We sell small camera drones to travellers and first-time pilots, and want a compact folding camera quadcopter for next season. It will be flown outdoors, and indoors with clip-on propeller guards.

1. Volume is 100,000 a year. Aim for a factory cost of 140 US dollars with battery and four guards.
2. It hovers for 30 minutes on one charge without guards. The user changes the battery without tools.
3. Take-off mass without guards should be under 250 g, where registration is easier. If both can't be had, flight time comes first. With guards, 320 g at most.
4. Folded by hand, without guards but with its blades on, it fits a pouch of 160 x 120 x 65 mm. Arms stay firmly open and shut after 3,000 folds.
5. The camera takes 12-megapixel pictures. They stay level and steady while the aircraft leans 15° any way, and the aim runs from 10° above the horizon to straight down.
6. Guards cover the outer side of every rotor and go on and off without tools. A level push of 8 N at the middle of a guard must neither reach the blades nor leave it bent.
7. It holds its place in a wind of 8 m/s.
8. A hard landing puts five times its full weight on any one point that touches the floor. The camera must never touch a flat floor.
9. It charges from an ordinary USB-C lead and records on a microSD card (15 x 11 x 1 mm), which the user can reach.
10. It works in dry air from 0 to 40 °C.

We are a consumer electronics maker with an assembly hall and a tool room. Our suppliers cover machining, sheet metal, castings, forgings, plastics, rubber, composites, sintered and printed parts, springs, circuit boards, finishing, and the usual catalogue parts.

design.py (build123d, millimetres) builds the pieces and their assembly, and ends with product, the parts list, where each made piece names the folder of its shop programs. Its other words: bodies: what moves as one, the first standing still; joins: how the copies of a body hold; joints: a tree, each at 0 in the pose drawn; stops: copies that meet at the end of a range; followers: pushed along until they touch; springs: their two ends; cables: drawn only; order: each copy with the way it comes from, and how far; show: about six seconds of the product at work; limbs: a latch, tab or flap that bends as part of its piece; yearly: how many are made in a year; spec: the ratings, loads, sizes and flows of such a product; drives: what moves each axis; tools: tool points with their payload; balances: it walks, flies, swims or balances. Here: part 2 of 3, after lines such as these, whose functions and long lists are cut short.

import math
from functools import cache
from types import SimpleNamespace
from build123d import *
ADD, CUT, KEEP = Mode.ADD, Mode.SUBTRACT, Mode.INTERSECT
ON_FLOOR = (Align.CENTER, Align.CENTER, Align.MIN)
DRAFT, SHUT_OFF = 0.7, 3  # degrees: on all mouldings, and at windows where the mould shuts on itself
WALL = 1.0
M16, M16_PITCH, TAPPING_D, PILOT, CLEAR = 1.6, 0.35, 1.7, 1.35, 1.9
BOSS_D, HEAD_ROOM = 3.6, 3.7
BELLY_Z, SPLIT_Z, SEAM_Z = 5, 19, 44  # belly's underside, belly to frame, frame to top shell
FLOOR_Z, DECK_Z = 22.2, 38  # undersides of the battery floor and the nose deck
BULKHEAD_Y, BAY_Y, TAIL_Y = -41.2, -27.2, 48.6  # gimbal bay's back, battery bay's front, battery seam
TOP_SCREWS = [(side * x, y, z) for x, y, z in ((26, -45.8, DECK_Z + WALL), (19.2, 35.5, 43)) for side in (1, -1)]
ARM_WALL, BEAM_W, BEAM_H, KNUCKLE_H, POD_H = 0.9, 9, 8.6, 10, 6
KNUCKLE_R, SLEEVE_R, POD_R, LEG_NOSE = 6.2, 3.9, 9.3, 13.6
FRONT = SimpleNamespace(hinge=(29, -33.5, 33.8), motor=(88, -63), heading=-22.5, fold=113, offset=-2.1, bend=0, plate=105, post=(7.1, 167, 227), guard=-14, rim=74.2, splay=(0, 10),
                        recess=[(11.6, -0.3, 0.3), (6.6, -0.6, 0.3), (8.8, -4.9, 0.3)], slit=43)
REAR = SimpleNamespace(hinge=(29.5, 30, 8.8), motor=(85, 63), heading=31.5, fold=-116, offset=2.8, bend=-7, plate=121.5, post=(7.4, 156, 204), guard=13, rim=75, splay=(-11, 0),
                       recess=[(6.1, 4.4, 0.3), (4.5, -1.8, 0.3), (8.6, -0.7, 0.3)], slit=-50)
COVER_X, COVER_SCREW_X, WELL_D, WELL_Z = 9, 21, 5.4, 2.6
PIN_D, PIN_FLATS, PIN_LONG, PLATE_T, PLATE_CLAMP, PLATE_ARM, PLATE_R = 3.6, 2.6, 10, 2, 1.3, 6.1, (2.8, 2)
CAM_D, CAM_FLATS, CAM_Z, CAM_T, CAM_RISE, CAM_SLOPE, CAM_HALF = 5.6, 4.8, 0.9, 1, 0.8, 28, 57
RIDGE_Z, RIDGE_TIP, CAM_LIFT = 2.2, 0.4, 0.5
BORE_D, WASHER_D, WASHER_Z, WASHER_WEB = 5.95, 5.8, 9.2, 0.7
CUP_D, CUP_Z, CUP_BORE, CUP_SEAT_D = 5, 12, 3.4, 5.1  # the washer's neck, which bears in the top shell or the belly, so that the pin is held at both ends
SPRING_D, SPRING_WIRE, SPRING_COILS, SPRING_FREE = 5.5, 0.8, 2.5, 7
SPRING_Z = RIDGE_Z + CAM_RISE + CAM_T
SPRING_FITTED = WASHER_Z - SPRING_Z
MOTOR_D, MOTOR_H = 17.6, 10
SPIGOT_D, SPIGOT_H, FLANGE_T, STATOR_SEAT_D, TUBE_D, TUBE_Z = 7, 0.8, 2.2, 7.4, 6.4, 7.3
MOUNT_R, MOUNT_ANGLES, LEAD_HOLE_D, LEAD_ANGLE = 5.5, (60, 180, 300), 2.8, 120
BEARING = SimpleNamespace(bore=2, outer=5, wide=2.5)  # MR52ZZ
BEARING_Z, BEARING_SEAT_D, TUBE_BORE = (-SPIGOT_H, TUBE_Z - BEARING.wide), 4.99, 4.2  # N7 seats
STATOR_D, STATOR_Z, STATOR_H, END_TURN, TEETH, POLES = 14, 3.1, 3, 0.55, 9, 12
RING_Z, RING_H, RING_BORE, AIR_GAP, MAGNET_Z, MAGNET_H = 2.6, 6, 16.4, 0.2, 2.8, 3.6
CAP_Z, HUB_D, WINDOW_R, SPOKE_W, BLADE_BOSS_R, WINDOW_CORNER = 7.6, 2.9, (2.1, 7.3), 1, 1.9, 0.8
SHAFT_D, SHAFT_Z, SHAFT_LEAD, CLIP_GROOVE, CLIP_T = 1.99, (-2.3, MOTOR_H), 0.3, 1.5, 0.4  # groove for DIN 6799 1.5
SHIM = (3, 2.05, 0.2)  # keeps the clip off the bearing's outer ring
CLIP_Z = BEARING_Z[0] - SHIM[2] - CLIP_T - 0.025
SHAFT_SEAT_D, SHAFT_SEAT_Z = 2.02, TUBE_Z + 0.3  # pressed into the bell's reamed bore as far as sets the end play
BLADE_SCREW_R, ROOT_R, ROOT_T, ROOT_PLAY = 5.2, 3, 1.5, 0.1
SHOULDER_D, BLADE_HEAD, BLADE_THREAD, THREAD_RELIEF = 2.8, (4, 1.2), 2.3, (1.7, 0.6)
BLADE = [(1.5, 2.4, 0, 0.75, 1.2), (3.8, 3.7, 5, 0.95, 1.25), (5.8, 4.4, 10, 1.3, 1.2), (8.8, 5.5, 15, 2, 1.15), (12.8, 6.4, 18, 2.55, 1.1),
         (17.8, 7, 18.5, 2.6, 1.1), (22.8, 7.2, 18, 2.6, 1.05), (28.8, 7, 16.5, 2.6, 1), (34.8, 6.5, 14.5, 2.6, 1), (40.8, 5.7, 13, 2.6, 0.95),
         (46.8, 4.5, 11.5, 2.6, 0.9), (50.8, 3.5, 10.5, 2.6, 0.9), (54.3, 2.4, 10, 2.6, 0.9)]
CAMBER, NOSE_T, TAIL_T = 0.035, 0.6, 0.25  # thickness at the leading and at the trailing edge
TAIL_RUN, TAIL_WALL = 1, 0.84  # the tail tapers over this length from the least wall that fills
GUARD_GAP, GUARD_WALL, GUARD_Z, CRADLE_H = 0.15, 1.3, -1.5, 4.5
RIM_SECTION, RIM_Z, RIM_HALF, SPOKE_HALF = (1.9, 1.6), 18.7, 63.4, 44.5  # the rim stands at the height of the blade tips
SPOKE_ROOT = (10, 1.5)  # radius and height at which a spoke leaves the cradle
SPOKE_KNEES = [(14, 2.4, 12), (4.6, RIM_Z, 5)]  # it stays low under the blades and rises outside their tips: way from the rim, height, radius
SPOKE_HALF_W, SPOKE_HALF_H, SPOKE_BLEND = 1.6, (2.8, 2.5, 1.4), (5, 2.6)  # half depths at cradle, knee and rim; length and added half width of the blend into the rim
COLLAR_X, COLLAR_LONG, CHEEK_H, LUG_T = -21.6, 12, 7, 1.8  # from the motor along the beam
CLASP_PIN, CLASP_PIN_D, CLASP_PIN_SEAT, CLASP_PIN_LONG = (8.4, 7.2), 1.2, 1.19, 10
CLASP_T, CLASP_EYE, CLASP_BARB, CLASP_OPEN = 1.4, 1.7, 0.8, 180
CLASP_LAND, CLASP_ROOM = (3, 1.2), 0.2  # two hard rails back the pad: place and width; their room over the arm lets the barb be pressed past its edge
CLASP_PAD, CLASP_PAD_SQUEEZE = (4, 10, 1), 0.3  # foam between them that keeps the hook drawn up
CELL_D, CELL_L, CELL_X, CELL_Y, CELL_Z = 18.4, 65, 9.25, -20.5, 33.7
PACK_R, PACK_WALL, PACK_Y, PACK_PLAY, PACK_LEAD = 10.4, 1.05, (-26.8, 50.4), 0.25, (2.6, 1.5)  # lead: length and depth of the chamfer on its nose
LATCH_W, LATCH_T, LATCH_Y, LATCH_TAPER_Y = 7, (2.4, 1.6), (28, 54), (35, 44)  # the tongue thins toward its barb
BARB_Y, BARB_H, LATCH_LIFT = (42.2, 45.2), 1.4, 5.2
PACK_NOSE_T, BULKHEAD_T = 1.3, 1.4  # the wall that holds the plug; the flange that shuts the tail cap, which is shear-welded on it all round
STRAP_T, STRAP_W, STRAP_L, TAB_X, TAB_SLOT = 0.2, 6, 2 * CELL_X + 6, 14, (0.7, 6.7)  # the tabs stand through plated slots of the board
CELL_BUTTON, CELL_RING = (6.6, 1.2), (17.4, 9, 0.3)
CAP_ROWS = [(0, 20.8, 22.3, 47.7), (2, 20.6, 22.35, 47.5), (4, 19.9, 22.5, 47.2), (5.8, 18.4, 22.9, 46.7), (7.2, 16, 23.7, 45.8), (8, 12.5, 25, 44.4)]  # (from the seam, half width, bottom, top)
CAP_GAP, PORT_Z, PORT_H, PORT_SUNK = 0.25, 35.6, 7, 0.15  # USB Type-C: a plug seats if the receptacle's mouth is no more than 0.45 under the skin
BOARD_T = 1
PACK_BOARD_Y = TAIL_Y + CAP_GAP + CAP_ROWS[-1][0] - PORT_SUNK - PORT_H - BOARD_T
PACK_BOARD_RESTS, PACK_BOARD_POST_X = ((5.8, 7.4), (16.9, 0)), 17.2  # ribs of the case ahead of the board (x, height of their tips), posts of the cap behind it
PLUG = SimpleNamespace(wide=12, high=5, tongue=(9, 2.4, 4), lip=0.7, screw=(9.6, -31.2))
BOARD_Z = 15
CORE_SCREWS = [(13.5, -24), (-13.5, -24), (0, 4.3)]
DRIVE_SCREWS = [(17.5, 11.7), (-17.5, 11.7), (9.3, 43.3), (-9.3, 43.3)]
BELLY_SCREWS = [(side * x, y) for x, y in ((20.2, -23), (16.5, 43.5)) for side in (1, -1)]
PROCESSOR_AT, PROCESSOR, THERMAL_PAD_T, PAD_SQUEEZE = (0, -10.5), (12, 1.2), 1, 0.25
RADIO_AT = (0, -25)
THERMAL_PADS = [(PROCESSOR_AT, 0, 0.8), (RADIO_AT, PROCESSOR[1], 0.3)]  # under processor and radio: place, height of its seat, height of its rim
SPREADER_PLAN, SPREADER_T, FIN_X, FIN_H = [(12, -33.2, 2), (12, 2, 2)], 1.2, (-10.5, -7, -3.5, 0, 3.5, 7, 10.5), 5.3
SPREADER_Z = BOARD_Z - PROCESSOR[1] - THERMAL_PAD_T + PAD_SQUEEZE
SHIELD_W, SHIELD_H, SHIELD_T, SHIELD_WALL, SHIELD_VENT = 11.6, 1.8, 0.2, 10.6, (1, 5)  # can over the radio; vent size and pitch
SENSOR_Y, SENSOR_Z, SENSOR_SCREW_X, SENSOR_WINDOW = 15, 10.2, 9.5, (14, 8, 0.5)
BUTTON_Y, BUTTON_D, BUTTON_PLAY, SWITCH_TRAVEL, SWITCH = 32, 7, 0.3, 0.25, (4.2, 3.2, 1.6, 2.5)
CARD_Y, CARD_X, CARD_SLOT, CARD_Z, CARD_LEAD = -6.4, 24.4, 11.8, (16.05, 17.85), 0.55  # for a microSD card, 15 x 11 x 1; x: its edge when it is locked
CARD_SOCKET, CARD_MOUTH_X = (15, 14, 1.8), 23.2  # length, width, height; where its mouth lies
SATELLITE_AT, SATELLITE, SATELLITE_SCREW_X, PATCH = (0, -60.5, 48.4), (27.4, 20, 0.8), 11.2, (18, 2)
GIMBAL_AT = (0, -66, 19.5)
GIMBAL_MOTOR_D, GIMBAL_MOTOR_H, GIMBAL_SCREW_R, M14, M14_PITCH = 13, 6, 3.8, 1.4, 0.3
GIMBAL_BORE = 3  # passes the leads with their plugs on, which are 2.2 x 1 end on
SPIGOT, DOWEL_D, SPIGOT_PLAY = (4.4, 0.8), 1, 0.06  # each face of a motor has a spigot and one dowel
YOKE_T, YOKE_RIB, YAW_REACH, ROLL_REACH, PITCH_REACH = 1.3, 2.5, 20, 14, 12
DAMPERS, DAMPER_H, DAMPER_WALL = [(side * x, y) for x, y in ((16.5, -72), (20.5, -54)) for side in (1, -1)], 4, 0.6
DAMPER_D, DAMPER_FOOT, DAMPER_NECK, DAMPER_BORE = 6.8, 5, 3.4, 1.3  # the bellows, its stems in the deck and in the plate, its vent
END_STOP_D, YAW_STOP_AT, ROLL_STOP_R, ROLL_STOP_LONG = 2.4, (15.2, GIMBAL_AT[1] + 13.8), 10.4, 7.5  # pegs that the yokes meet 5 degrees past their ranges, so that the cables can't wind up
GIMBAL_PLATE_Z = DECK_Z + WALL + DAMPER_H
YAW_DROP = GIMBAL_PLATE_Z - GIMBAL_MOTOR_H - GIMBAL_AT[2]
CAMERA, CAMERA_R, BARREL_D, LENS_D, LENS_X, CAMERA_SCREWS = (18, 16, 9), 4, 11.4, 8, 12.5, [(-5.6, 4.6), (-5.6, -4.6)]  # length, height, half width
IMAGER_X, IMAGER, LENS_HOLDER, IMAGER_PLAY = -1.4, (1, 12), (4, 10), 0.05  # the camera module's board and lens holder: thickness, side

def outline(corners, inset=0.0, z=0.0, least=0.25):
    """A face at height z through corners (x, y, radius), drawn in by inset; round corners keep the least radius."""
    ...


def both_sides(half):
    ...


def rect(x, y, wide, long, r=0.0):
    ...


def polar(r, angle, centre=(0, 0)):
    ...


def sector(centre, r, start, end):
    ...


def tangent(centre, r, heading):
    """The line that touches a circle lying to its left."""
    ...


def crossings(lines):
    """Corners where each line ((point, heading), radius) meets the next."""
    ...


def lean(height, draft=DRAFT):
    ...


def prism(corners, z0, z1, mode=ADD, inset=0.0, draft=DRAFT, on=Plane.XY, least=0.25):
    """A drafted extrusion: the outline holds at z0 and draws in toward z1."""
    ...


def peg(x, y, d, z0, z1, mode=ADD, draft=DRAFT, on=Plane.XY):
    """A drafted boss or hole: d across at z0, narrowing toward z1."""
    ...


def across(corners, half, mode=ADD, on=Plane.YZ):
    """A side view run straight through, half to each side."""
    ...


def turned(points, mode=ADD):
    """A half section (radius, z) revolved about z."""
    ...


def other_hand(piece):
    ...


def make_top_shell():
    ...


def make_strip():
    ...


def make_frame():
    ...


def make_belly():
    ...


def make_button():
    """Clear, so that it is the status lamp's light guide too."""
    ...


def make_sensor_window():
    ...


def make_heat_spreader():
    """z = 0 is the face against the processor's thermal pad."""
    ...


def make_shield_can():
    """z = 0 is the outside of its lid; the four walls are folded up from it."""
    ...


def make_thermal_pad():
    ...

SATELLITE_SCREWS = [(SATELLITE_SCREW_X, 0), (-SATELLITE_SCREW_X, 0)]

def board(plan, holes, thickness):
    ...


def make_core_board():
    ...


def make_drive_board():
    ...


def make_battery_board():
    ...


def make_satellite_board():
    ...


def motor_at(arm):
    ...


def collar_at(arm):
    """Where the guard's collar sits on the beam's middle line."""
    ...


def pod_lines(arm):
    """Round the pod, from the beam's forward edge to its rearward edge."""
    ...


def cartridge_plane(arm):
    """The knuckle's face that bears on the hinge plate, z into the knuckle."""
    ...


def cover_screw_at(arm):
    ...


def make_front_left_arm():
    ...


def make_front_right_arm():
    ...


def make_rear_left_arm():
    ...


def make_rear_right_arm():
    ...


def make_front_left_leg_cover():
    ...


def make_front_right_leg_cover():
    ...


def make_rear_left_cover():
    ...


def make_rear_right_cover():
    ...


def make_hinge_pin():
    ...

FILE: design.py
def make_arm_cam():
    """Two lobes along x; the sliding cam's ridges rest on their ramps at both ends of the fold."""
    run = 1 / math.tan(math.radians(CAM_SLOPE))
    with BuildPart() as part:
        Cylinder(CAM_D, CAM_T, align=ON_FLOOR)
        for heading in (0, 180):
            lobe = sector((0, 0), CAM_D, heading - CAM_HALF, heading + CAM_HALF)
            prism(lobe, CAM_T, CAM_T + CAM_RISE, inset=RIDGE_TIP / 2 - (RIDGE_Z - CAM_Z - CAM_T) * run, draft=90 - CAM_SLOPE)
        with BuildSketch():
            Circle(CAM_D / 2)
            Rectangle(CAM_FLATS, CAM_D + 1, mode=KEEP)
            Circle(PIN_D / 2 + 0.05, mode=CUT)
        extrude(amount=CAM_T + CAM_RISE + 1, mode=KEEP)
    return part.part


def make_sliding_cam():
    """z = 0 is the tip of its ridges."""
    foot = RIDGE_TIP / 2 + CAM_RISE / math.tan(math.radians(CAM_SLOPE))
    with BuildPart() as part:
        across([(-RIDGE_TIP / 2, 0, 0), (RIDGE_TIP / 2, 0, 0), (foot, CAM_RISE, 0), (4, CAM_RISE, 0), (4, CAM_RISE + CAM_T, 0),
                (-4, CAM_RISE + CAM_T, 0), (-4, CAM_RISE, 0), (-foot, CAM_RISE, 0)], 4)
        Cylinder(CAM_D / 2, 6, mode=KEEP)
        with BuildSketch():
            Circle(PIN_D / 2 + 0.04)
            Rectangle(PIN_FLATS + 0.08, PIN_D + 1, mode=KEEP)
        extrude(amount=CAM_RISE + CAM_T, mode=CUT)
    return part.part


def ring(outer, bore, high, z=0.0):
    with BuildPart() as part:
        with BuildSketch(Plane.XY.offset(z)):
            Circle(outer / 2)
            Circle(bore / 2, mode=CUT)
        extrude(amount=high)
    return part.part


def make_hinge_spring():
    return ring(SPRING_D, SPRING_D - 2 * SPRING_WIRE, SPRING_FITTED)


def washer_section(bore):
    """z = 0 is the spring's seat. A socket below sits over the pin's end; the neck above shrouds the screw's head."""
    pin, top, socket = PIN_LONG - WASHER_Z, CUP_Z - WASHER_Z, PIN_D / 2 + 0.03
    return [(bore / 2, pin), (socket, pin), (socket, 0), (WASHER_D / 2, 0), (WASHER_D / 2, KNUCKLE_H - WASHER_Z), (CUP_D / 2, KNUCKLE_H - WASHER_Z), (CUP_D / 2, top - 0.3), (CUP_D / 2 - 0.3, top),
            (CUP_BORE / 2, top), (CUP_BORE / 2, pin + WASHER_WEB), (bore / 2, pin + WASHER_WEB)]


def make_hinge_washer():
    with BuildPart() as part:
        turned(washer_section(M16 + 0.1))
    return part.part


# ---------------------------------------------------------------- rotor motor
def make_motor_base():
    seat, low, high = BEARING_SEAT_D / 2, BEARING_Z[0] + BEARING.wide, BEARING_Z[1]
    with BuildPart() as part:
        turned([(seat + 0.15, -SPIGOT_H), (SPIGOT_D / 2 - 0.2, -SPIGOT_H), (SPIGOT_D / 2, 0.2 - SPIGOT_H), (SPIGOT_D / 2, 0), (MOTOR_D / 2 - 0.2, 0), (MOTOR_D / 2, 0.2),
                (MOTOR_D / 2, FLANGE_T - 0.2), (MOTOR_D / 2 - 0.2, FLANGE_T), (STATOR_SEAT_D / 2, FLANGE_T), (STATOR_SEAT_D / 2, STATOR_Z), (TUBE_D / 2, STATOR_Z),
                (TUBE_D / 2, TUBE_Z - 0.2), (TUBE_D / 2 - 0.2, TUBE_Z), (seat + 0.15, TUBE_Z), (seat, TUBE_Z - 0.15), (seat, high), (TUBE_BORE / 2, high),
                (TUBE_BORE / 2, low), (seat, low), (seat, 0.15 - SPIGOT_H)])
        with PolarLocations(MOUNT_R, 3, MOUNT_ANGLES[0]):
            Hole(M16 / 2)
        with PolarLocations(MOUNT_R + 0.3, 3, LEAD_ANGLE):
            Hole(LEAD_HOLE_D / 2)
    return part.part


def cap_windows():
    """Four windows between two thin spokes and the two wide ones that carry the blades."""
    with BuildSketch() as windows:
        Circle(WINDOW_R[1])
        Rectangle(SPOKE_W, MOTOR_D, mode=CUT)
        with Locations(*((side * BLADE_SCREW_R, 0) for side in (1, -1))):
            Rectangle(2 * BLADE_SCREW_R, 2 * BLADE_BOSS_R, mode=CUT)
        fillet(windows.vertices(), WINDOW_CORNER)
    return windows.sketch


def make_bell_cap():
    top = RING_Z + RING_H
    with BuildPart() as part:
        turned([(BEARING.bore / 2, TUBE_Z), (HUB_D / 2, TUBE_Z), (HUB_D / 2, CAP_Z), (RING_BORE / 2 - 0.2, CAP_Z), (RING_BORE / 2, CAP_Z + 0.2), (RING_BORE / 2, top),
                (MOTOR_D / 2, top), (MOTOR_D / 2, MOTOR_H - 0.5), (MOTOR_D / 2 - 0.5, MOTOR_H), (BEARING.bore / 2 + SHAFT_LEAD, MOTOR_H), (BEARING.bore / 2, MOTOR_H - SHAFT_LEAD)])
        extrude(cap_windows(), MOTOR_H, mode=CUT)
        with Locations((BLADE_SCREW_R, 0, MOTOR_H), (-BLADE_SCREW_R, 0, MOTOR_H)):
            CounterBoreHole(M16 / 2, THREAD_RELIEF[0] / 2, THREAD_RELIEF[1])
    return part.part


def make_flux_ring():
    return ring(MOTOR_D, RING_BORE + 0.04, RING_H)


def make_motor_shaft():
    r, low, high = SHAFT_D / 2, CLIP_Z - 0.025, CLIP_Z + CLIP_T + 0.025
    with BuildPart() as part:
        turned([(0, SHAFT_Z[0]), (r - SHAFT_LEAD, SHAFT_Z[0]), (r, SHAFT_Z[0] + SHAFT_LEAD), (r, low), (CLIP_GROOVE / 2, low), (CLIP_GROOVE / 2, high), (r, high),
                (r, SHAFT_SEAT_Z - 0.2), (SHAFT_SEAT_D / 2, SHAFT_SEAT_Z), (SHAFT_SEAT_D / 2, SHAFT_Z[1] - 0.15), (r - 0.15, SHAFT_Z[1]), (0, SHAFT_Z[1])])
    return part.part


def make_stator():
    with BuildPart() as part:
        with BuildSketch(Plane.XY.offset(STATOR_Z)):
            Circle(STATOR_D / 2)
            Circle(STATOR_D / 2 - 0.5, mode=CUT)
            with PolarLocations(STATOR_D / 2, TEETH, 180 / TEETH):
                Rectangle(2, 1.1, mode=CUT)
            Circle(TUBE_D / 2 + 0.7)
            with PolarLocations(5.2, TEETH):
                Rectangle(3, 1.1)
            Circle(TUBE_D / 2 + 0.02, mode=CUT)
        extrude(amount=STATOR_H)
    return part.part


def make_windings():
    """Nine coils and the ring of wires that joins them."""
    with BuildPart() as part:
        with BuildSketch(Plane.YZ.offset(4.1)):
            with Locations((0, STATOR_Z + STATOR_H / 2)):
                RectangleRounded(2.6, STATOR_H + 2 * END_TURN, 0.7)
                Rectangle(1.14, STATOR_H + 0.04, mode=CUT)
        coil = extrude(amount=2.2, mode=Mode.PRIVATE)
        with PolarLocations(0, TEETH):
            add(coil)
        add(ring(9, 7.8, 0.4, STATOR_Z - END_TURN + 0.05))
    return part.part


def make_lead_sleeve():
    return ring(LEAD_HOLE_D - 0.04, LEAD_HOLE_D - 0.6, FLANGE_T + 0.2)


def make_magnet_ring():
    with BuildPart() as part:
        with BuildSketch(Plane.XY.offset(MAGNET_Z)):
            Circle(RING_BORE / 2)
            Circle(STATOR_D / 2 + AIR_GAP, mode=CUT)
            with PolarLocations(STATOR_D / 2 + AIR_GAP, POLES):
                Rectangle(1.4, 0.5, mode=CUT)
        extrude(amount=MAGNET_H)
    return part.part


RACE = [(1.55, 0), (1.55, 0.7), (2.05, BEARING.wide / 2), (1.55, BEARING.wide - 0.7), (1.55, BEARING.wide)]


def make_bearing_outer_ring():
    with BuildPart() as part:
        turned([(BEARING.outer / 2, 0), (BEARING.outer / 2, BEARING.wide), *((r + 0.02, z) for r, z in RACE[::-1])])
    return part.part


def make_bearing_inner_ring():
    with BuildPart() as part:
        turned([(BEARING.bore / 2, BEARING.wide), (BEARING.bore / 2, 0), *RACE])
    return part.part


def make_shaft_clip():
    with BuildPart() as part:
        with BuildSketch():
            Circle(2)
            Circle(CLIP_GROOVE / 2, mode=CUT)
            Polygon((0, -0.64), (2.2, -1.1), (2.2, 1.1), (0, 0.64), align=None, mode=CUT)
        extrude(amount=CLIP_T)
    return part.part


# ---------------------------------------------------------------- blades
def camber_line(row):
    """Trailing edge, control point and leading edge of a section; the leading edge is at +y."""
    x, half, pitch, z, _ = row
    rise = half * math.tan(math.radians(pitch))
    bow = 4 * CAMBER * half * min(pitch / 15, 1)
    return Vector(x, -half, z - rise), Vector(x, 0.15 * half, z + 0.15 * rise + bow), Vector(x, half, z + rise)


def blade_section(row):
    """An aerofoil: a round nose, thickest at a quarter of the chord, and a thin tail."""
    trail, middle, lead = camber_line(row)
    nose, tail = (end + (middle - end).normalized() * (thick / 2) for end, thick in ((lead, NOSE_T), (trail, TAIL_T)))
    line = Edge.make_bezier(tail, middle, nose)
    knee = TAIL_RUN / line.length
    marks = [(0, TAIL_T), (knee, TAIL_WALL), (2 * knee, (TAIL_WALL + row[4]) / 2), (0.75, row[4]), (1, NOSE_T)]
    under, over = ([line @ at + Vector(0, 0, way * thick / 2) for at, thick in marks] for way in (-1, 1))
    return Face(Wire([Edge.make_spline(under), Edge.make_three_point_arc(under[-1], lead, over[-1]), Edge.make_spline(over[::-1]), Edge.make_three_point_arc(over[0], trail, under[0])]))


@cache
def make_ccw_blade():
    with BuildPart() as part:
        loft([blade_section(row) for row in BLADE])
        Cylinder(ROOT_R, ROOT_T, align=ON_FLOOR)
        Hole(SHOULDER_D / 2 + ROOT_PLAY)
    return part.part


def make_cw_blade():
    return other_hand(make_ccw_blade())


BLADE_SHOULDER = ROOT_T + 2 * ROOT_PLAY
THREAD_BLANK = round(M16 - 0.65 * M16_PITCH, 2)
BLADE_SOCKET = (1.5, 0.8)  # hexagon across flats, depth


def make_blade_screw():
    """z = 0 is the shoulder that seats on the bell."""
    head, top = BLADE_HEAD[0] / 2, BLADE_SHOULDER + BLADE_HEAD[1]
    with BuildPart() as part:
        turned([(0, -BLADE_THREAD), (M16 / 2, -BLADE_THREAD), (M16 / 2, -M16_PITCH), (THREAD_BLANK / 2, -M16_PITCH), (THREAD_BLANK / 2, 0), (SHOULDER_D / 2, 0),
                (SHOULDER_D / 2, BLADE_SHOULDER), (head, BLADE_SHOULDER), (head, top - 0.4), (head - 0.4, top), (0, top)])
        with BuildSketch(Plane.XY.offset(top)):
            RegularPolygon(BLADE_SOCKET[0] / 2, 6, major_radius=False)
        extrude(amount=-BLADE_SOCKET[1], mode=CUT)
    return part.part


# ---------------------------------------------------------------- guards
def collar_plane(arm):
    """x along the beam, y toward the clasp's hinge, which faces the gap between the rotors."""
    return Plane((*collar_at(arm), 0), x_dir=polar(1, arm.bend + (0 if arm is FRONT else 180)))


def collar_section(arm):
    """Across the collar: x toward the hinge, y up, z along the beam."""
    seat = collar_plane(arm)
    return Plane(seat.origin, x_dir=seat.y_dir, z_dir=seat.x_dir)


def cradle_plan(arm):
    lines = pod_lines(arm)
    lines[-1] = (lines[-1][0], 0)
    return crossings(lines + [(tangent(collar_at(arm), COLLAR_LONG / 2 + 4, arm.bend + 270), 0)])


def guard_plane(arm, angle):
    """Upright through the motor's axis, x outward at angle from the middle of the rim."""
    heading = arm.guard - arm.heading + angle
    return Plane((*motor_at(arm), 0), x_dir=polar(1, heading), z_dir=polar(1, heading - 90))


def spoke_path(root, tip):
    """A spoke's middle line between two points in plan."""
    inward = (root - tip).normalized()
    corners = [root + Vector(0, 0, SPOKE_ROOT[1]), *(tip + inward * way + Vector(0, 0, z) for way, z, _ in SPOKE_KNEES), tip + Vector(0, 0, RIM_Z)]
    with BuildLine(mode=Mode.PRIVATE) as path:
        FilletPolyline(*corners, radius=[r for _, _, r in SPOKE_KNEES])
    return path.wire()


def spoke(root, tip, stations=30):
    """Deep at the root and round the knee, slimmer up to the rim, into which it blends."""
    path, (deep, knee, slim), (blend, flare) = spoke_path(root, tip), SPOKE_HALF_H, SPOKE_BLEND
    sections, riser = [], RIM_Z + SPOKE_KNEES[1][0]
    for k in range(stations + 1):
        left = path.length * (1 - k / stations)
        high = slim + (knee - slim) * left / riser if left < riser else knee + (deep - knee) * (left - riser) / (path.length - riser)
        across_it = Plane(path @ (k / stations), x_dir=(tip - root).cross(Vector(0, 0, 1)), z_dir=path % (k / stations))
        wide = SPOKE_HALF_W + flare * max(0, 1 - left / blend) ** 2
        sections.append(across_it * Face(Wire(Edge.make_circle(1)).transform_geometry(Matrix([[0, wide, 0, 0], [-high, 0, 0, 0], [0, 0, 1, 0]]))))
    return loft(sections)


@cache
def left_guard(front):
    arm = FRONT if front else REAR
    pod, seat, half = motor_at(arm), collar_plane(arm), BEAM_W / 2 + GUARD_GAP
    with BuildPart() as rim:
        with BuildSketch(guard_plane(arm, -RIM_HALF)):
            with Locations((arm.rim, RIM_Z)):
                Ellipse(*RIM_SECTION)
        revolve(axis=Axis((*pod, 0), (0, 0, 1)), revolution_arc=2 * RIM_HALF)
        fillet([e for f in rim.faces().filter_by(GeomType.PLANE) for e in f.edges()], 1.2)
    with BuildPart() as part:
        prism(cradle_plan(arm), GUARD_Z, CRADLE_H, inset=-GUARD_GAP - GUARD_WALL - 0.05)
        prism(rect(0, 0, COLLAR_LONG, 2 * (half + GUARD_WALL) + 0.2), GUARD_Z, CHEEK_H, on=seat)
        for angle, splay in zip((-SPOKE_HALF, SPOKE_HALF), arm.splay):
            spoke(guard_plane(arm, angle + splay).from_local_coords((SPOKE_ROOT[0], 0)), guard_plane(arm, angle).from_local_coords((arm.rim, 0)))
        add(rim.part)
        # the arm's bed, open under the pod
        prism(cradle_plan(arm), 0, CHEEK_H + 1, CUT, inset=-GUARD_GAP, draft=-DRAFT)
        inboard = Plane((*collar_at(arm), 0), x_dir=polar(1, arm.bend))
        prism(rect(-COLLAR_LONG / 2 - 5, 0, 10, 20), GUARD_Z - 1, CHEEK_H + 1, CUT, draft=-DRAFT, on=inboard)
        peg(*pod, 2 * POD_R - 3, GUARD_Z - 1, 1, CUT, draft=0)
        if front:
            prism([(pod[0] + x, pod[1] + y, 0) for x, y, _ in both_ways([(5, 5.9, 0), (LEG_NOSE - 0.6, 3.1, 0)])], GUARD_Z - 1, 1, CUT, draft=0)
        # hinge lugs
        y, z = CLASP_PIN
        for end in (1, -1):
            x = end * (CLASP_PIN_LONG - LUG_T - 0.3) / 2
            prism(rect(x, (half + 0.4 + y + CLASP_EYE) / 2, LUG_T + 0.1, y + CLASP_EYE - half - 0.4, 0.4), GUARD_Z, BEAM_H - 0.1, on=seat, draft=0.55)
        peg(y, z, CLASP_PIN_SEAT, -COLLAR_LONG, COLLAR_LONG, CUT, draft=0, on=collar_section(arm))
    return part.part


def both_ways(half):
    return half + [(x, -y, r) for x, y, r in half[::-1]]


def make_front_left_guard():
    return left_guard(True)


def make_front_right_guard():
    return other_hand(left_guard(True))


def make_rear_left_guard():
    return left_guard(False)


def make_rear_right_guard():
    return other_hand(left_guard(False))


HOOK_X = -(BEAM_W / 2 + GUARD_GAP + GUARD_WALL + 0.25)  # inner face of the clasp's hook
LID_Z = BEAM_H + CLASP_PAD[2] - CLASP_PAD_SQUEEZE  # underside of its lid


def make_clasp():
    """x across the beam toward its hinge, y up, z along the beam."""
    (px, py), lid, catch = CLASP_PIN, LID_Z, GUARD_Z - 0.01
    hook = [(px - 1.9, lid, 0), (px - 1.9, lid + CLASP_T, 0.6), (HOOK_X - CLASP_T - 1.1, lid + CLASP_T, 0.8), (HOOK_X - CLASP_T - 1.1, lid - 0.1, 0.3), (HOOK_X - CLASP_T, lid - 0.1, 0.4),
            (HOOK_X - CLASP_T, catch - 1.5, 0.3), (HOOK_X - 0.4, catch - 1.5, 0),
            (HOOK_X + 0.15 + CLASP_BARB, catch - 0.4, 0), (HOOK_X + 0.15 + CLASP_BARB, catch, 0), (HOOK_X, catch, 0), (HOOK_X, lid, 0.6)]
    eye = [(px + CLASP_EYE, py - CLASP_EYE, CLASP_EYE - 0.1), (px + CLASP_EYE, lid + CLASP_T - 0.1, 2), (px - 3, lid + CLASP_T - 0.1, 0), (px - 3, lid + 0.1, 0),
           (px - CLASP_EYE, lid + 0.1, 0.4), (px - CLASP_EYE, py - CLASP_EYE, CLASP_EYE - 0.1)]
    with BuildPart() as part:
        for end in (1, -1):
            prism(hook, 0, end * COLLAR_LONG / 2, draft=0.55)
            prism(eye, 0, end * (CLASP_PIN_LONG / 2 - LUG_T - 0.4), draft=0.55)
            prism(rect(end * CLASP_LAND[0], BEAM_H + CLASP_ROOM + CLASP_T / 2, CLASP_LAND[1], CLASP_T), -CLASP_PAD[1] / 2, CLASP_PAD[1] / 2, draft=0)
        peg(px, py, CLASP_PIN_D + 0.2, -COLLAR_LONG, COLLAR_LONG, CUT, draft=0)
    return part.part


def make_clasp_pad():
    with BuildPart() as part:
        extrude(outline(rect(0, 0, *CLASP_PAD[:2], 1)), CLASP_PAD[2])
    return part.part


# ---------------------------------------------------------------- battery; z = 0 is the plane of the cells' axes
def case_half(depth, way):
    """Half of the pack's case, or of the room depth inside it; way is 1 above the cells' axes and -1 below."""
    r, (front, rear), (long, deep), nose = PACK_R - depth, PACK_Y, PACK_LEAD, depth * PACK_NOSE_T / PACK_WALL
    with BuildPart() as part:
        for y, radius in ((front - long, r - 2 * deep), (front + long, r), (rear + 1 + depth, r)):
            with BuildSketch(Plane.XZ.offset(-y - depth / 4)):
                SlotCenterToCenter(2 * CELL_X, 2 * radius)
        loft(ruled=True)
        prism(rect(0, (front + nose + rear + 4 * depth) / 2, 50, rear + 4 * depth - front - nose), -way * depth, way * (PACK_R + 1), KEEP)
    return part.part


def battery_case(way):
    with BuildPart() as flange:
        prism(rect(0, TAIL_Y + CAP_GAP + BULKHEAD_T / 2 + 0.05, 2 * (CAP_ROWS[0][1] - WALL), BULKHEAD_T), 0, way * (PACK_R + 5), draft=0.55)
        add(CAP_AT * cap_body(WALL), mode=KEEP)
    with BuildPart() as rests:
        for x, tip in PACK_BOARD_RESTS:
            for side in (1, -1):
                prism(rect(side * (x + (not tip)), PACK_BOARD_Y - 0.65, 1.2 if tip else 3, 1.2), way * tip, way * PACK_R, draft=-0.55)
        add(case_half(PACK_WALL / 2, way), mode=KEEP)
    with BuildPart() as part:
        add(case_half(0, way))
        add(flange.part)
        add(case_half(PACK_WALL, way), mode=CUT)
        add(rests.part)
        prism(rect(0, sum(PACK_Y) / 2 + 1.2, 2 * CELL_X - 4.4, PACK_Y[1] - PACK_Y[0] - 2.8), way * (PACK_R - 0.5), way * (PACK_R - PACK_WALL - 0.2), draft=3)  # saddle between the cells
        for side in (1, -1):  # ribs at the cells' ends
            for y in (CELL_Y - 0.95, CELL_Y + CELL_L + 0.95):
                prism(rect(side * (CELL_X - 0.6), y, 5, 1.3), way * (PACK_R - 0.5), way * 5.5, draft=1)
        prism(rect(0, PACK_Y[0], PLUG.wide + 0.1, 4), -way, way * (PLUG.high / 2 + 0.05), CUT, draft=0)
    return part.part


def make_battery_lid():
    with BuildPart() as part:
        add(battery_case(1))
        prism(rect(0, PACK_Y[0] + 6, 1.3, 6, 0.3), PACK_R - 0.3, PACK_R + 1.5, draft=2)  # keeps the pack from going in upside down
        for x, y in [(side * (CELL_X + PACK_R - PACK_WALL), y) for side in (1, -1) for y in (CELL_Y - 2.6, CELL_Y + CELL_L + 1.4)]:  # tongues that set it on the tray
            prism(rect(x - math.copysign(0.45, x), y, 1.7, 1.3), 4, 0, draft=0.55)
            prism(rect(x - math.copysign(0.7, x), y, 1.1, 1.2), 0, -1.2, draft=0.55)
    return part.part


def latch_slot():
    return rect(0, (LATCH_Y[0] + LATCH_Y[1] + 4) / 2, LATCH_W + 2.2, LATCH_Y[1] - LATCH_Y[0] + 4)


def make_battery_tray():
    low, (root, tip), (thick, thin) = -PACK_R, LATCH_Y, LATCH_T
    with BuildPart() as part:
        add(battery_case(-1))
        prism(latch_slot(), low - 1, low + 2, CUT, draft=0)
        # latch: a tongue with a barb and a finger tab under it
        across([(root - 9, low + 0.3, 0), (root - 1, low + 0.3, 0), (root - 1, low, 0), (BARB_Y[0], low, 0), (BARB_Y[1] - 0.6, low - BARB_H, 0), (BARB_Y[1], low - BARB_H, 0),
                (BARB_Y[1], low, 0), (tip - 3.6, low, 0), (tip - 2.6, low - 1.5, 0), (tip, low - 1.5, 0), (tip, low + 0.8, 0), (tip - 4, low + thin, 0),
                (LATCH_TAPER_Y[1], low + thin, 0), (LATCH_TAPER_Y[0], low + thick, 0), (root - 3, low + thick, 0), (root - 9, low + 0.7, 0)], LATCH_W / 2)
    return part.part


CAP_AT = Pos(0, TAIL_Y + CAP_GAP, 0) * Rot(-90, 0, 0)


def cap_section(row, depth=0.0):
    """Across the tail cap: x, and y down from the cells' axes, as its own z points rearward."""
    z, half, bottom, top = row
    low, high = CELL_Z - bottom, CELL_Z - top
    corners = [(half, low, 3.5), (half, high + 2.6, 3), (half - 2.7, high - 0.1, 3), (0, high - 0.1 - half / 12, 60)]
    return outline(both_sides(corners), depth, z)


@cache
def cap_body(depth=0.0):
    rows = [(z - depth * max(k / 4, k == 0), *rest) for k, (z, *rest) in enumerate(CAP_ROWS)]
    with BuildPart() as part:
        loft([cap_section(row, depth) for row in rows], ruled=False)
    return part.part


def make_tail_cap():
    start, end = TAIL_Y + CAP_GAP, CAP_ROWS[-1][0]
    with BuildPart() as inside:
        for side in (1, -1):
            prism(rect(side * PACK_BOARD_POST_X, 0, 1.8, 1), PACK_BOARD_Y + BOARD_T - start, end, draft=-DRAFT)
        for x, y in [(x, way * PACK_R) for x in (-8, 8) for way in (1, -1)]:  # these ribs stop it on the case's end
            prism(rect(x, y + math.copysign(2, y), 1.35, 6), end, PACK_Y[1] - start)
        add(cap_body(WALL / 2), mode=KEEP)
    with BuildPart() as part:
        add(cap_body())
        add(cap_body(WALL), mode=CUT)
        add(inside.part)
        prism(rect(0, CELL_Z - PORT_Z, 9.4, 3.6, 1.7), end - 2.5, end + 1, CUT, draft=0)  # USB-C receptacle, 8.9 x 3.2
        prism(rect(0, PACK_R + 1, LATCH_W + 1.7, 6.5), -1, LATCH_Y[1] + 0.6 - start, CUT, draft=SHUT_OFF)
    return part.part


TAB_HEEL, TAB_LEG, TAB_H = STRAP_W / 2, TAB_X + TAB_SLOT[0] / 2 - CELL_X, PACK_BOARD_Y + BOARD_T + 0.8 - CELL_Y - CELL_L  # from the cell's axis and from its end


def make_link_strap():
    with BuildPart() as part:
        extrude(outline(rect(0, 0, STRAP_L, STRAP_W, 1)), STRAP_T)
    return part.part


def make_cell_tab():
    """Its foot is welded on the cell's end, z = 0; its leg is soldered in the board."""
    with BuildPart() as part:
        across([(-TAB_HEEL, 0, 0), (TAB_LEG, 0, 2 * STRAP_T), (TAB_LEG, TAB_H, 0), (TAB_LEG - STRAP_T, TAB_H, 0), (TAB_LEG - STRAP_T, STRAP_T, STRAP_T), (-TAB_HEEL, STRAP_T, 0)], STRAP_W / 2, on=Plane.XZ)
    return part.part


def make_cell():
    with BuildPart() as part:
        button, shoulder = CELL_BUTTON[0] / 2, CELL_L - CELL_BUTTON[1]
        turned([(0, 0), (8.8, 0), (CELL_D / 2, 0.5), (CELL_D / 2, shoulder - 0.5), (8.8, shoulder), (button, shoulder), (button, CELL_L), (0, CELL_L)])
    return part.part

def make_battery_plug():
    """y = 0 is the outer face of the pack's front wall."""
    wide, high, long = PLUG.tongue
    with BuildPart() as part:
        with Locations((0, PACK_NOSE_T / 2, 0)):
            Box(PLUG.wide, PACK_NOSE_T + 0.4, PLUG.high)
        with Locations((0, PACK_NOSE_T + 1.15, 0)):
            Box(PLUG.wide + 2, 2.1, PLUG.high + 2)
        with Locations((0, -PLUG.lip / 2 - 0.025, 0)):
            Box(PLUG.wide + 1.6, PLUG.lip - 0.05, PLUG.high + 1.6)
        with Locations((0, -PLUG.lip - long / 2, 0)):
            Box(wide, long, high)
    return part.part


def make_battery_socket():
    """y = 0 is its mouth, z = 0 the plug's axis."""
    wide, high, long = PLUG.tongue
    ear = DECK_Z + WALL - CELL_Z
    with BuildPart() as part:
        with Locations((0, -3.2, -PLUG.high / 2 - 1)):
            Box(PLUG.wide + 2, 6.4, ear + PLUG.high / 2 + 1, align=ON_FLOOR)
        with BuildSketch(Plane.XY.offset(ear)):
            with Locations((0, PLUG.screw[1] - PACK_Y[0] + PLUG.lip)):
                SlotCenterToCenter(2 * PLUG.screw[0], 4)
                with GridLocations(2 * PLUG.screw[0], 0, 2, 1):
                    Circle(CLEAR / 2, mode=CUT)
        extrude(amount=1)
        Box(wide + 0.2, 2 * long + 0.4, high + 0.2, mode=CUT)
    return part.part


# ---------------------------------------------------------------- gimbal
YOKE_SCREWS = [(GIMBAL_SCREW_R, 0), (-GIMBAL_SCREW_R, 0)]
FINE_CLEAR = M14 + 0.2


def motor_holes(dowel=-1):
    """(x, y, diameter) for a gimbal motor's spigot, its two screws and its dowel, which lies toward -y or +y."""
    return [(0, 0, SPIGOT[0] + SPIGOT_PLAY), *((x, y, FINE_CLEAR) for x, y in YOKE_SCREWS), (0, dowel * GIMBAL_SCREW_R, DOWEL_D + SPIGOT_PLAY)]


def make_gimbal_plate():
    gx, gy, _ = GIMBAL_AT
    with BuildPart() as part:
        with BuildSketch() as plan:
            with Locations((gx, gy)):
                Circle(GIMBAL_MOTOR_D / 2 + 1.5)
            for x, y in DAMPERS:
                with Locations(((x + gx) / 2, (y + gy) / 2)):
                    Rectangle(math.hypot(x - gx, y - gy), 4.4, rotation=math.degrees(math.atan2(y - gy, x - gx)))
                with Locations((x, y)):
                    Circle(DAMPER_NECK / 2 + 1.6)
            fillet(plan.vertices(), 0.8)
        extrude(amount=YOKE_T)
        with Locations(*DAMPERS):
            Hole(DAMPER_NECK / 2)
        for x, y, d in motor_holes(1):
            with Locations((gx + x, gy + y)):
                Hole(d / 2)
    return part.part


def damper_bore():
    """Half section of the room in a damper, from its foot up to its vent."""
    foot, bulge = DAMPER_FOOT / 2 - DAMPER_WALL, DAMPER_D / 2 - DAMPER_WALL
    return [(foot, -WALL - 1.1), (foot, 0.5), (bulge, 1.6, 0.3), (bulge, 2.1, 0.3), (DAMPER_BORE / 2, 2.45, 0.2), (DAMPER_BORE / 2, DAMPER_H + YOKE_T + 1.1)]


def make_damper():
    """z = 0 lies on the deck. In 30 Shore A the four bellows tune the gimbal to about 40 Hz, a quarter of the rotors' 150 in hover."""
    foot, neck, bulge, waist, top = DAMPER_FOOT / 2, DAMPER_NECK / 2, DAMPER_D / 2, DAMPER_BORE / 2 + DAMPER_WALL, DAMPER_H + YOKE_T
    with BuildPart() as part:
        turned([(foot, -WALL - 1.1), (foot + 0.6, -WALL - 0.5), (foot + 0.6, -WALL), (foot, -WALL), (foot, 0), (foot + 0.6, 0), (foot + 0.6, 0.5), (foot + 0.2, 0.5),
                (bulge, 1.4, 0.6), (bulge, 2.6, 0.8), (waist, 3, 0.15), (waist, DAMPER_H - 0.6), (neck + 0.7, DAMPER_H - 0.6), (neck + 0.7, DAMPER_H), (neck, DAMPER_H), (neck, top),
                (neck + 0.7, top), (neck + 0.7, top + 0.5), (neck + 0.1, top + 1.1), *damper_bore()[::-1]])
    return part.part


def yoke_plan(reach):
    r = GIMBAL_MOTOR_D / 2 + 0.25
    return [(-r, -r, r), (r, -r, r), (r, reach + YOKE_T + 0.3, 0), (-r, reach + YOKE_T + 0.3, 0)]


def yoke_seat(reach, drop):
    """The inner face of a yoke's second leg, z toward the motor that it carries."""
    return Plane((0, reach, -drop), x_dir=(1, 0, 0), z_dir=(0, -1, 0))


def yoke(reach, drop, stop=0.0):
    """An angle between two motors: the first one's rotor lies on z = 0, the second one's stator reach away and drop lower, between two pegs stop from its axis."""
    r, back, seat = GIMBAL_MOTOR_D / 2, reach + YOKE_T, yoke_seat(reach, drop)
    tail = max(r, stop + END_STOP_D / 2 + 0.4)
    with BuildPart() as leg:
        across([(reach - 3, -YOKE_RIB + 0.5, 0), (reach - 3, -YOKE_RIB, 0), (reach, -YOKE_RIB - 3, 0), (reach, -drop - tail - 1, 0), (back - lean(tail + 1), -drop - tail - 1, 0),
                (back + lean(drop - YOKE_RIB), -YOKE_RIB, 0), (back, -YOKE_RIB + 0.5, 0)], r + 1)
        across(crossings([(tangent((0, -drop), r, -88.8), r - 0.2), (tangent((0, -drop), tail, 0), r - 0.2), (tangent((0, -drop), r, 88.8), 0), (((0, 0), 180), 0)]), 40, KEEP, Plane.XZ)
    with BuildPart() as part:
        prism(yoke_plan(reach), -YOKE_RIB, 0, draft=2)
        fillet(part.edges().filter_by(Axis.X).group_by(Axis.Z)[-1].sort_by(Axis.Y)[-1], 2.2)
        prism(yoke_plan(reach - 4.6), -YOKE_RIB, -YOKE_T, CUT, inset=1.2, draft=2)
        add(leg.part)
        if stop:
            for y in (stop, -stop):
                peg(0, y, END_STOP_D, 0, ROLL_STOP_LONG, on=seat)
            prism(both_sides([(1.35, reach + 0.2, 0), (1.25, reach - ROLL_STOP_LONG - 0.15, 0)]), -YOKE_T / 2, stop - drop)  # hangs the upper peg from the first leg
        for on, z0 in ((Plane.XY, 1), (seat, 0.01)):
            for x, y, d in motor_holes():
                peg(x, y, d, z0, -YOKE_T - 1, CUT, draft=0, on=on)
    return part.part


def make_yaw_yoke():
    return yoke(YAW_REACH, YAW_DROP, ROLL_STOP_R)


def make_roll_yoke():
    return yoke(PITCH_REACH, ROLL_REACH)


def make_gimbal_stator():
    """z = 0 is its mounting face."""
    bore, spigot, long = GIMBAL_BORE / 2, SPIGOT[0] / 2, SPIGOT[1]
    with BuildPart() as part:
        turned([(bore, -long), (spigot - 0.3, -long), (spigot, 0.3 - long), (spigot, 0), (GIMBAL_MOTOR_D / 2, 0), (GIMBAL_MOTOR_D / 2, 1.4), (5, 1.4), (5, 3.9), (bore + 0.52, 3.9), (bore + 0.52, 0.3), (bore, 0.3)])
        peg(0, -GIMBAL_SCREW_R, DOWEL_D, 0, -long, draft=0)
        for x, y in YOKE_SCREWS:
            peg(x, y, M14, 0, 2.6, CUT, draft=0)
    return part.part


def make_gimbal_rotor():
    bore, spigot, top = GIMBAL_BORE / 2, SPIGOT[0] / 2, GIMBAL_MOTOR_H + SPIGOT[1]
    with BuildPart() as part:
        turned([(bore, 0.35), (bore + 0.5, 0.35), (bore + 0.5, 3.95), (5.15, 3.95), (5.15, 1.6), (GIMBAL_MOTOR_D / 2, 1.6), (GIMBAL_MOTOR_D / 2, GIMBAL_MOTOR_H - 0.3),
                (GIMBAL_MOTOR_D / 2 - 0.3, GIMBAL_MOTOR_H), (spigot, GIMBAL_MOTOR_H), (spigot, top - 0.3), (spigot - 0.3, top), (bore, top)])
        peg(0, GIMBAL_SCREW_R, DOWEL_D, GIMBAL_MOTOR_H, top, draft=0)
        for x, y in YOKE_SCREWS:
            peg(x, y, M14, GIMBAL_MOTOR_H, 3.9, CUT, draft=0)
    return part.part


def camera_half():
    """x along the lens, z across from the lens's axis."""
    long, high, half = CAMERA
    along = Plane.YZ
    with BuildPart() as part:
        prism(rect(0, 0, long, high, CAMERA_R), 0, half, draft=1)
        fillet(part.faces().sort_by(Axis.Z)[-1].edges(), 1.4)
        peg(0, 0, BARREL_D, long / 2 - 1, LENS_X, draft=3, on=along)
        split(bisect_by=Plane.XY)
        prism(rect(0, 0, long, high, CAMERA_R), -1, half - YOKE_T, CUT, inset=WALL, draft=1)
        peg(0, 0, LENS_D + 0.1, long / 2 - 2, LENS_X + 1, CUT, draft=0, on=along)
        peg(0, 0, LENS_D + 1.1, LENS_X - 0.9, LENS_X + 1, CUT, draft=0, on=along)
    return part.part


def make_camera_housing():
    half = CAMERA[2]
    with BuildPart() as part:
        add(camera_half())
        for x, y in CAMERA_SCREWS:
            prism(rect(x - 0.45, y + math.copysign(0.45, y), 4.2, 4.2, 1.7), half - 1, 0, draft=0.6)
            peg(x, y, PILOT, 0, 5.6, CUT, draft=0)
        for side in (1, -1):  # seat of the camera module: its board stands in two slots, and their ribs flank the lens holder
            prism(rect(IMAGER_X, side * (LENS_HOLDER[1] / 2 + 1.25), 3, 2.5 - 2 * IMAGER_PLAY), half - 1, 2.5, draft=0.55)
            prism(rect(IMAGER_X, side * (IMAGER[1] / 2 - 1), IMAGER[0] + 2 * IMAGER_PLAY, 2 + 2 * IMAGER_PLAY), IMAGER[1] / 2, 2, CUT, draft=-0.55)
        for x, y, d in motor_holes(1):
            peg(x, y, d, half - 2, half + 1, CUT, draft=0)
    return part.part


def make_camera_cover():
    half = CAMERA[2]
    with BuildPart() as part:
        add(camera_half())
        for x, y in CAMERA_SCREWS:
            prism(rect(x + 0.35, y - math.copysign(0.35, y), 5.9, 5.9, 2.7), half - 1, 0, draft=0.6)
            peg(x, y, HEAD_ROOM - 0.2, half + 0.1, 1, CUT, draft=0.55)
            peg(x, y, CLEAR, -1, 2, CUT, draft=0)
    return part.part


def make_camera_module():
    """Sensor board, lens holder and lens, along x."""
    with BuildPart() as part:
        with Locations((IMAGER_X, 0, 0)):
            Box(*IMAGER, IMAGER[1])
        with Locations((IMAGER_X + (IMAGER[0] + LENS_HOLDER[0]) / 2, 0, 0)):
            Box(*LENS_HOLDER, LENS_HOLDER[1])
        peg(0, 0, LENS_D, 3, LENS_X - 1, draft=0, on=Plane.YZ)
    return part.part


def make_lens_glass():
    with BuildPart() as part:
        peg(0, 0, LENS_D + 1, LENS_X - 0.9, LENS_X - 0.3, draft=0, on=Plane.YZ)
    return part.part


# ---------------------------------------------------------------- other bought parts
def pan_screw(d, length, pointed=False):
    tip = [(0.15, -length), (d / 2, 0.8 * d - length)] if pointed else [(d / 2 - 0.2, -length), (d / 2, 0.2 - length)]
    with BuildPart() as part:
        turned([(0, -length), *tip, (d / 2, 0), (1.6, 0), (1.6, 0.6), (1.05, 1.3), (0, 1.3)])
        with Locations((0, 0, 0.5)):
            Box(1.7, 0.4, 1, align=ON_FLOOR, mode=CUT)
            Box(0.4, 1.7, 1, align=ON_FLOOR, mode=CUT)
    return part.part


def make_gimbal_screw():
    with BuildPart() as part:
        turned([(0, -3), (M14 / 2, -3), (M14 / 2, 0), (1.5, 0), (1.5, 0.4), (1.3, 0.6), (0, 0.6)])
        with Locations((0, 0, 0.6)):
            Box(1.4, 0.35, 0.9, mode=CUT)
            Box(0.35, 1.4, 0.9, mode=CUT)
    return part.part


def make_clasp_pin():
    with BuildPart() as part:
        Cylinder(CLASP_PIN_D / 2, CLASP_PIN_LONG, align=ON_FLOOR)
        chamfer(part.edges().filter_by(GeomType.CIRCLE), 0.12)
    return part.part


def slab(wide, long, high):
    with BuildPart() as part:
        Box(wide, long, high, align=ON_FLOOR)
    return part.part


def make_downward_sensor():
    """Flow camera and rangefinder on their board, looking down from z = 0."""
    with BuildPart() as part:
        add(board(rect(0, 0, 2 * SENSOR_SCREW_X + 4.4, 10, 1), [(SENSOR_SCREW_X, 0), (-SENSOR_SCREW_X, 0)], 1))
        peg(-2.8, 0, 5, 0, -3.5, draft=0)
        prism(rect(3.2, 0, 2.6, 4.8), 0, -3, draft=0)
    return part.part


def make_card_socket():
    """z = 0 lies on the board, x = 0 is its mouth."""
    long, wide, high = CARD_SOCKET
    with BuildPart() as part:
        with Locations((-long / 2, 0, 0)):
            Box(long, wide, high, align=ON_FLOOR)
        with Locations((0.3 - long / 2, 0, 0.4)):
            Box(long, 11.2, 1.15, align=ON_FLOOR, mode=CUT)
    return part.part


def make_charging_socket():
    """USB-C receptacle that stands upright on its board, z = 0."""
    with BuildPart() as part:
        prism(rect(0, 0, 8.9, 3.2, 1.55), 0, PORT_H, draft=0)
        prism(rect(0, 0, 8.4, 2.6, 1.25), 0.8, PORT_H + 1, CUT, draft=0)
        prism(rect(0, 0, 6.7, 0.7), 0.5, PORT_H - 0.6, draft=0)
    return part.part


def make_switch_base():
    """z = 0 lies on the board."""
    with BuildPart() as part:
        Box(*SWITCH[:3], align=ON_FLOOR)
        peg(0, 0, 2.04, SWITCH[2], 0.6, CUT, draft=0)
    return part.part


def make_switch_plunger():
    with BuildPart() as part:
        peg(0, 0, 2, 0.6 + SWITCH_TRAVEL, SWITCH[3], draft=0)
    return part.part


# ---------------------------------------------------------------- places
def corner(name, arm, side, spin, rotor, swings):
    """One arm with all that it carries. spin: 1 for anticlockwise from above; rotor and swings: angles of the bell and of its two blades as they stand."""
    hx, hy, hz = arm.hinge
    turn = arm.heading if side > 0 else 180 - arm.heading
    place = Location((side * hx, hy, hz), (0, 0, turn))

    def point(x, y, z):
        return (place * Pos(x, side * y, z)).position

    def plane(local):
        """A plane of the left arm, carried to this one."""
        origin = point(*local.origin)
        return Plane(origin, x_dir=point(*(local.origin + local.x_dir)) - origin, z_dir=(point(*(local.origin + local.z_dir)) - origin))

    socket, across_collar = plane(cartridge_plane(arm)), plane(collar_section(arm))
    hinge = Plane(socket.origin, x_dir=polar(1, arm.plate if side > 0 else 180 - arm.plate), z_dir=socket.z_dir).location
    collar = Plane(across_collar.origin, x_dir=across_collar.x_dir, z_dir=across_collar.z_dir * side).location
    motor = Location(point(*motor_at(arm), POD_H), (0, 0, turn))
    bell = Location(motor.position, (0, 0, rotor))
    pivots = [bell * Rot(0, 0, a) * Pos(BLADE_SCREW_R, 0, MOTOR_H) for a in (0, 180)]
    return SimpleNamespace(name=name, arm=arm, side=side, spin=spin, turn=turn, rotor=rotor, swings=swings, place=place, point=point, socket=socket.location, hinge=hinge,
                           collar=collar, motor=motor, bell=bell, pivots=pivots, blades=[p * Pos(0, 0, ROOT_PLAY) * Rot(0, 0, s) for p, s in zip(pivots, swings)])


CORNERS = [corner("front left", FRONT, 1, 1, 56, (-17, -13)), corner("front right", FRONT, -1, -1, 132, (-13, 0)),
           corner("rear left", REAR, 1, -1, 108, (5, 18)), corner("rear right", REAR, -1, 1, 68, (-10, -14))]
UP = Rot(180, 0, 0)  # a screw that is driven upward, or a part under a board
PACK = Pos(0, 0, CELL_Z)
REARWARD = Rot(-90, 0, 0)  # z to the tail
CELLS = [PACK * Pos(CELL_X, CELL_Y, 0) * REARWARD, PACK * Pos(-CELL_X, CELL_Y + CELL_L, 0) * REARWARD * UP]
PACK_BOARD = PACK * Plane((0, PACK_BOARD_Y, 0), x_dir=(-1, 0, 0), z_dir=(0, 1, 0)).location
ANTENNA = (0.6, 3, 22)

YAW_MOTOR = Pos(*GIMBAL_AT[:2], GIMBAL_PLATE_Z) * UP
YAW_YOKE = Pos(*GIMBAL_AT[:2], GIMBAL_PLATE_Z - GIMBAL_MOTOR_H)
ROLL_MOTOR = YAW_YOKE * yoke_seat(YAW_REACH, YAW_DROP).location
ROLL_YOKE = Plane((ROLL_MOTOR * Pos(0, 0, GIMBAL_MOTOR_H)).position, x_dir=(0, 0, 1), z_dir=(0, 1, 0)).location
PITCH_MOTOR = ROLL_YOKE * yoke_seat(PITCH_REACH, ROLL_REACH).location
CAMERA_AT = Plane((PITCH_MOTOR * Pos(0, 0, GIMBAL_MOTOR_H + CAMERA[2])).position, x_dir=(0, -1, 0), z_dir=(1, 0, 0)).location
GIMBAL_MOTORS = [YAW_MOTOR, ROLL_MOTOR, PITCH_MOTOR]
GIMBAL_ROTORS = [YAW_MOTOR, ROLL_MOTOR * Rot(0, 0, 90), PITCH_MOTOR * Rot(0, 0, 90)]

if __name__ == "__main__":
    screw_3, screw_4 = pan_screw(M16, 3), pan_screw(M16, 4)
    tapping_short, tapping_5, tapping_8 = (pan_screw(TAPPING_D, length, True) for length in (4.5, 5, 8))
    hinge_pin, arm_cam, sliding_cam, spring, washer = make_hinge_pin(), make_arm_cam(), make_sliding_cam(), make_hinge_spring(), make_hinge_washer()
    windings, sleeve, shim, thermal_pad, clasp_pad = make_windings(), make_lead_sleeve(), ring(*SHIM), make_thermal_pad(), make_clasp_pad()
    base, stator, cap, flux_ring, magnets, shaft, clip = make_motor_base(), make_stator(), make_bell_cap(), make_flux_ring(), make_magnet_ring(), make_motor_shaft(), make_shaft_clip()
    outer_ring, inner_ring, ccw_blade, cw_blade, blade_screw = make_bearing_outer_ring(), make_bearing_inner_ring(), make_ccw_blade(), make_cw_blade(), make_blade_screw()
    clasp, clasp_pin, damper, cell, cell_tab, antenna = make_clasp(), make_clasp_pin(), make_damper(), make_cell(), make_cell_tab(), slab(*ANTENNA)
    gimbal_stator, gimbal_rotor, gimbal_screw, cell_ring = make_gimbal_stator(), make_gimbal_rotor(), make_gimbal_screw(), ring(*CELL_RING)
    assembly = Compound(children=[
        Location() * make_frame(),  # Frame-1
        Location() * make_top_shell(),  # Top shell-1
        Location() * make_strip(),  # Strip-1
        Location() * make_belly(),  # Belly shell-1
        *[Location((x, y, z - WALL)) * UP * tapping_5 for x, y, z in TOP_SCREWS[:2]],  # Nose screw
        *[Location((x, y, z - WALL)) * UP * tapping_short for x, y, z in TOP_SCREWS[2:]],  # Tail screw
        *[Location((x, y, BOARD_Z)) * UP * tapping_5 for x, y in BELLY_SCREWS],  # Belly screw
        Location((0, BUTTON_Y, BELLY_Z)) * make_button(),  # Power button-1
        Location((0, BUTTON_Y, BOARD_Z)) * UP * make_switch_base(),  # Power switch-1
        Location((0, BUTTON_Y, BOARD_Z)) * UP * make_switch_plunger(),  # Power switch plunger-1
        Location((0, SENSOR_Y, BELLY_Z)) * make_sensor_window(),  # Sensor window-1
        Location((0, SENSOR_Y, SENSOR_Z)) * make_downward_sensor(),  # Downward sensor-1
        *[Location((side * SENSOR_SCREW_X, SENSOR_Y, SENSOR_Z + 1)) * tapping_short for side in (1, -1)],  # Sensor screw
        Location((0, 0, BOARD_Z)) * make_core_board(),  # Core board-1
        Location((*PROCESSOR_AT, BOARD_Z)) * UP * slab(PROCESSOR[0], *PROCESSOR),  # Processor-1
        Location((*RADIO_AT, BOARD_Z + BOARD_T + SHIELD_H)) * UP * make_shield_can(),  # Shield can-1
        Location((CARD_MOUTH_X, CARD_Y, BOARD_Z + BOARD_T)) * make_card_socket(),  # Card socket-1
        *[Location((*at, SPREADER_Z + seat)) * thermal_pad for at, seat, _ in THERMAL_PADS],  # Thermal pad
        Location((0, 0, SPREADER_Z)) * make_heat_spreader(),  # Heat spreader-1
        *[Location((x, y, SPREADER_Z - SPREADER_T)) * UP * tapping_8 for x, y in CORE_SCREWS],  # Core board screw
        Location((0, 0, BOARD_Z)) * make_drive_board(),  # Drive board-1
        *[Location((x, y, BOARD_Z)) * UP * tapping_5 for x, y in DRIVE_SCREWS],  # Drive board screw
        Location(SATELLITE_AT) * make_satellite_board(),  # Satellite board-1
        Location(SATELLITE_AT) * Pos(0, 0, SATELLITE[2]) * slab(PATCH[0], *PATCH),  # Patch antenna-1
        *[Location(SATELLITE_AT) * Pos(x, y, 0) * UP * tapping_short for x, y in SATELLITE_SCREWS],  # Satellite board screw
        Location((0, PACK_Y[0] - PLUG.lip, CELL_Z)) * make_battery_socket(),  # Battery socket-1
        *[Location((side * PLUG.screw[0], PLUG.screw[1], DECK_Z + WALL + 1)) * tapping_5 for side in (1, -1)],  # Socket screw
        PACK * make_battery_tray(),  # Battery tray-1
        PACK * make_battery_lid(),  # Battery lid-1
        PACK * CAP_AT * make_tail_cap(),  # Tail cap-1
        *[place * cell for place in CELLS],  # Cell
        *[place * Pos(0, 0, CELL_L - CELL_BUTTON[1]) * cell_ring for place in CELLS],  # Insulating ring
        PACK * Pos(0, CELL_Y - STRAP_T, 0) * REARWARD * make_link_strap(),  # Link strap-1
        *[PACK * Pos(side * CELL_X, CELL_Y + CELL_L, 0) * REARWARD * Rot(0, 0, 90 - 90 * side) * cell_tab for side in (1, -1)],  # Cell tab
        PACK * Pos(0, PACK_Y[0], 0) * make_battery_plug(),  # Battery plug-1
        PACK_BOARD * make_battery_board(),  # Battery board-1
        PACK_BOARD * Pos(0, PORT_Z - CELL_Z, BOARD_T) * make_charging_socket(),  # Charging socket-1
        CORNERS[0].place * make_front_left_arm(),  # Front left arm-1
        CORNERS[1].place * make_front_right_arm(),  # Front right arm-1
        CORNERS[2].place * make_rear_left_arm(),  # Rear left arm-1
        CORNERS[3].place * make_rear_right_arm(),  # Rear right arm-1
        CORNERS[0].place * make_front_left_leg_cover(),  # Front left cover-1
        CORNERS[1].place * make_front_right_leg_cover(),  # Front right cover-1
        CORNERS[2].place * make_rear_left_cover(),  # Rear left cover-1
        CORNERS[3].place * make_rear_right_cover(),  # Rear right cover-1
        *[Location(c.point(*cover_screw_at(c.arm), WELL_Z - 1)) * UP * tapping_5 for c in CORNERS],  # Cover screw
        *[Location(c.point(motor_at(FRONT)[0] + 10.85, motor_at(FRONT)[1], 0.4 - ANTENNA[2]), (0, 0, c.turn)) * Rot(0, 0.93, 0) * antenna for c in CORNERS[:2]],  # Radio antenna
        *[c.hinge * hinge_pin for c in CORNERS],  # Hinge pin
        *[c.socket * Pos(0, 0, CAM_Z) * arm_cam for c in CORNERS],  # Arm cam
        *[c.hinge * Pos(0, 0, RIDGE_Z) * sliding_cam for c in CORNERS],  # Sliding cam
        *[c.hinge * Pos(0, 0, SPRING_Z) * spring for c in CORNERS],  # Hinge spring
        *[c.hinge * Pos(0, 0, WASHER_Z) * washer for c in CORNERS],  # Hinge washer
        *[c.hinge * Pos(0, 0, PIN_LONG + WASHER_WEB) * screw_4 for c in CORNERS],  # Hinge end screw, thread lock
        *[c.hinge * Pos(PLATE_ARM, 0, -PLATE_T - PLATE_CLAMP) * UP * screw_3 for c in CORNERS],  # Hinge plate screw, nylon patch
        *[c.motor * base for c in CORNERS],  # Motor base
        *[c.motor * stator for c in CORNERS],  # Motor stator
        *[c.motor * windings for c in CORNERS],  # Motor windings
        *[c.motor * Pos(*polar(MOUNT_R + 0.3, c.side * LEAD_ANGLE), 0) * sleeve for c in CORNERS],  # Lead sleeve
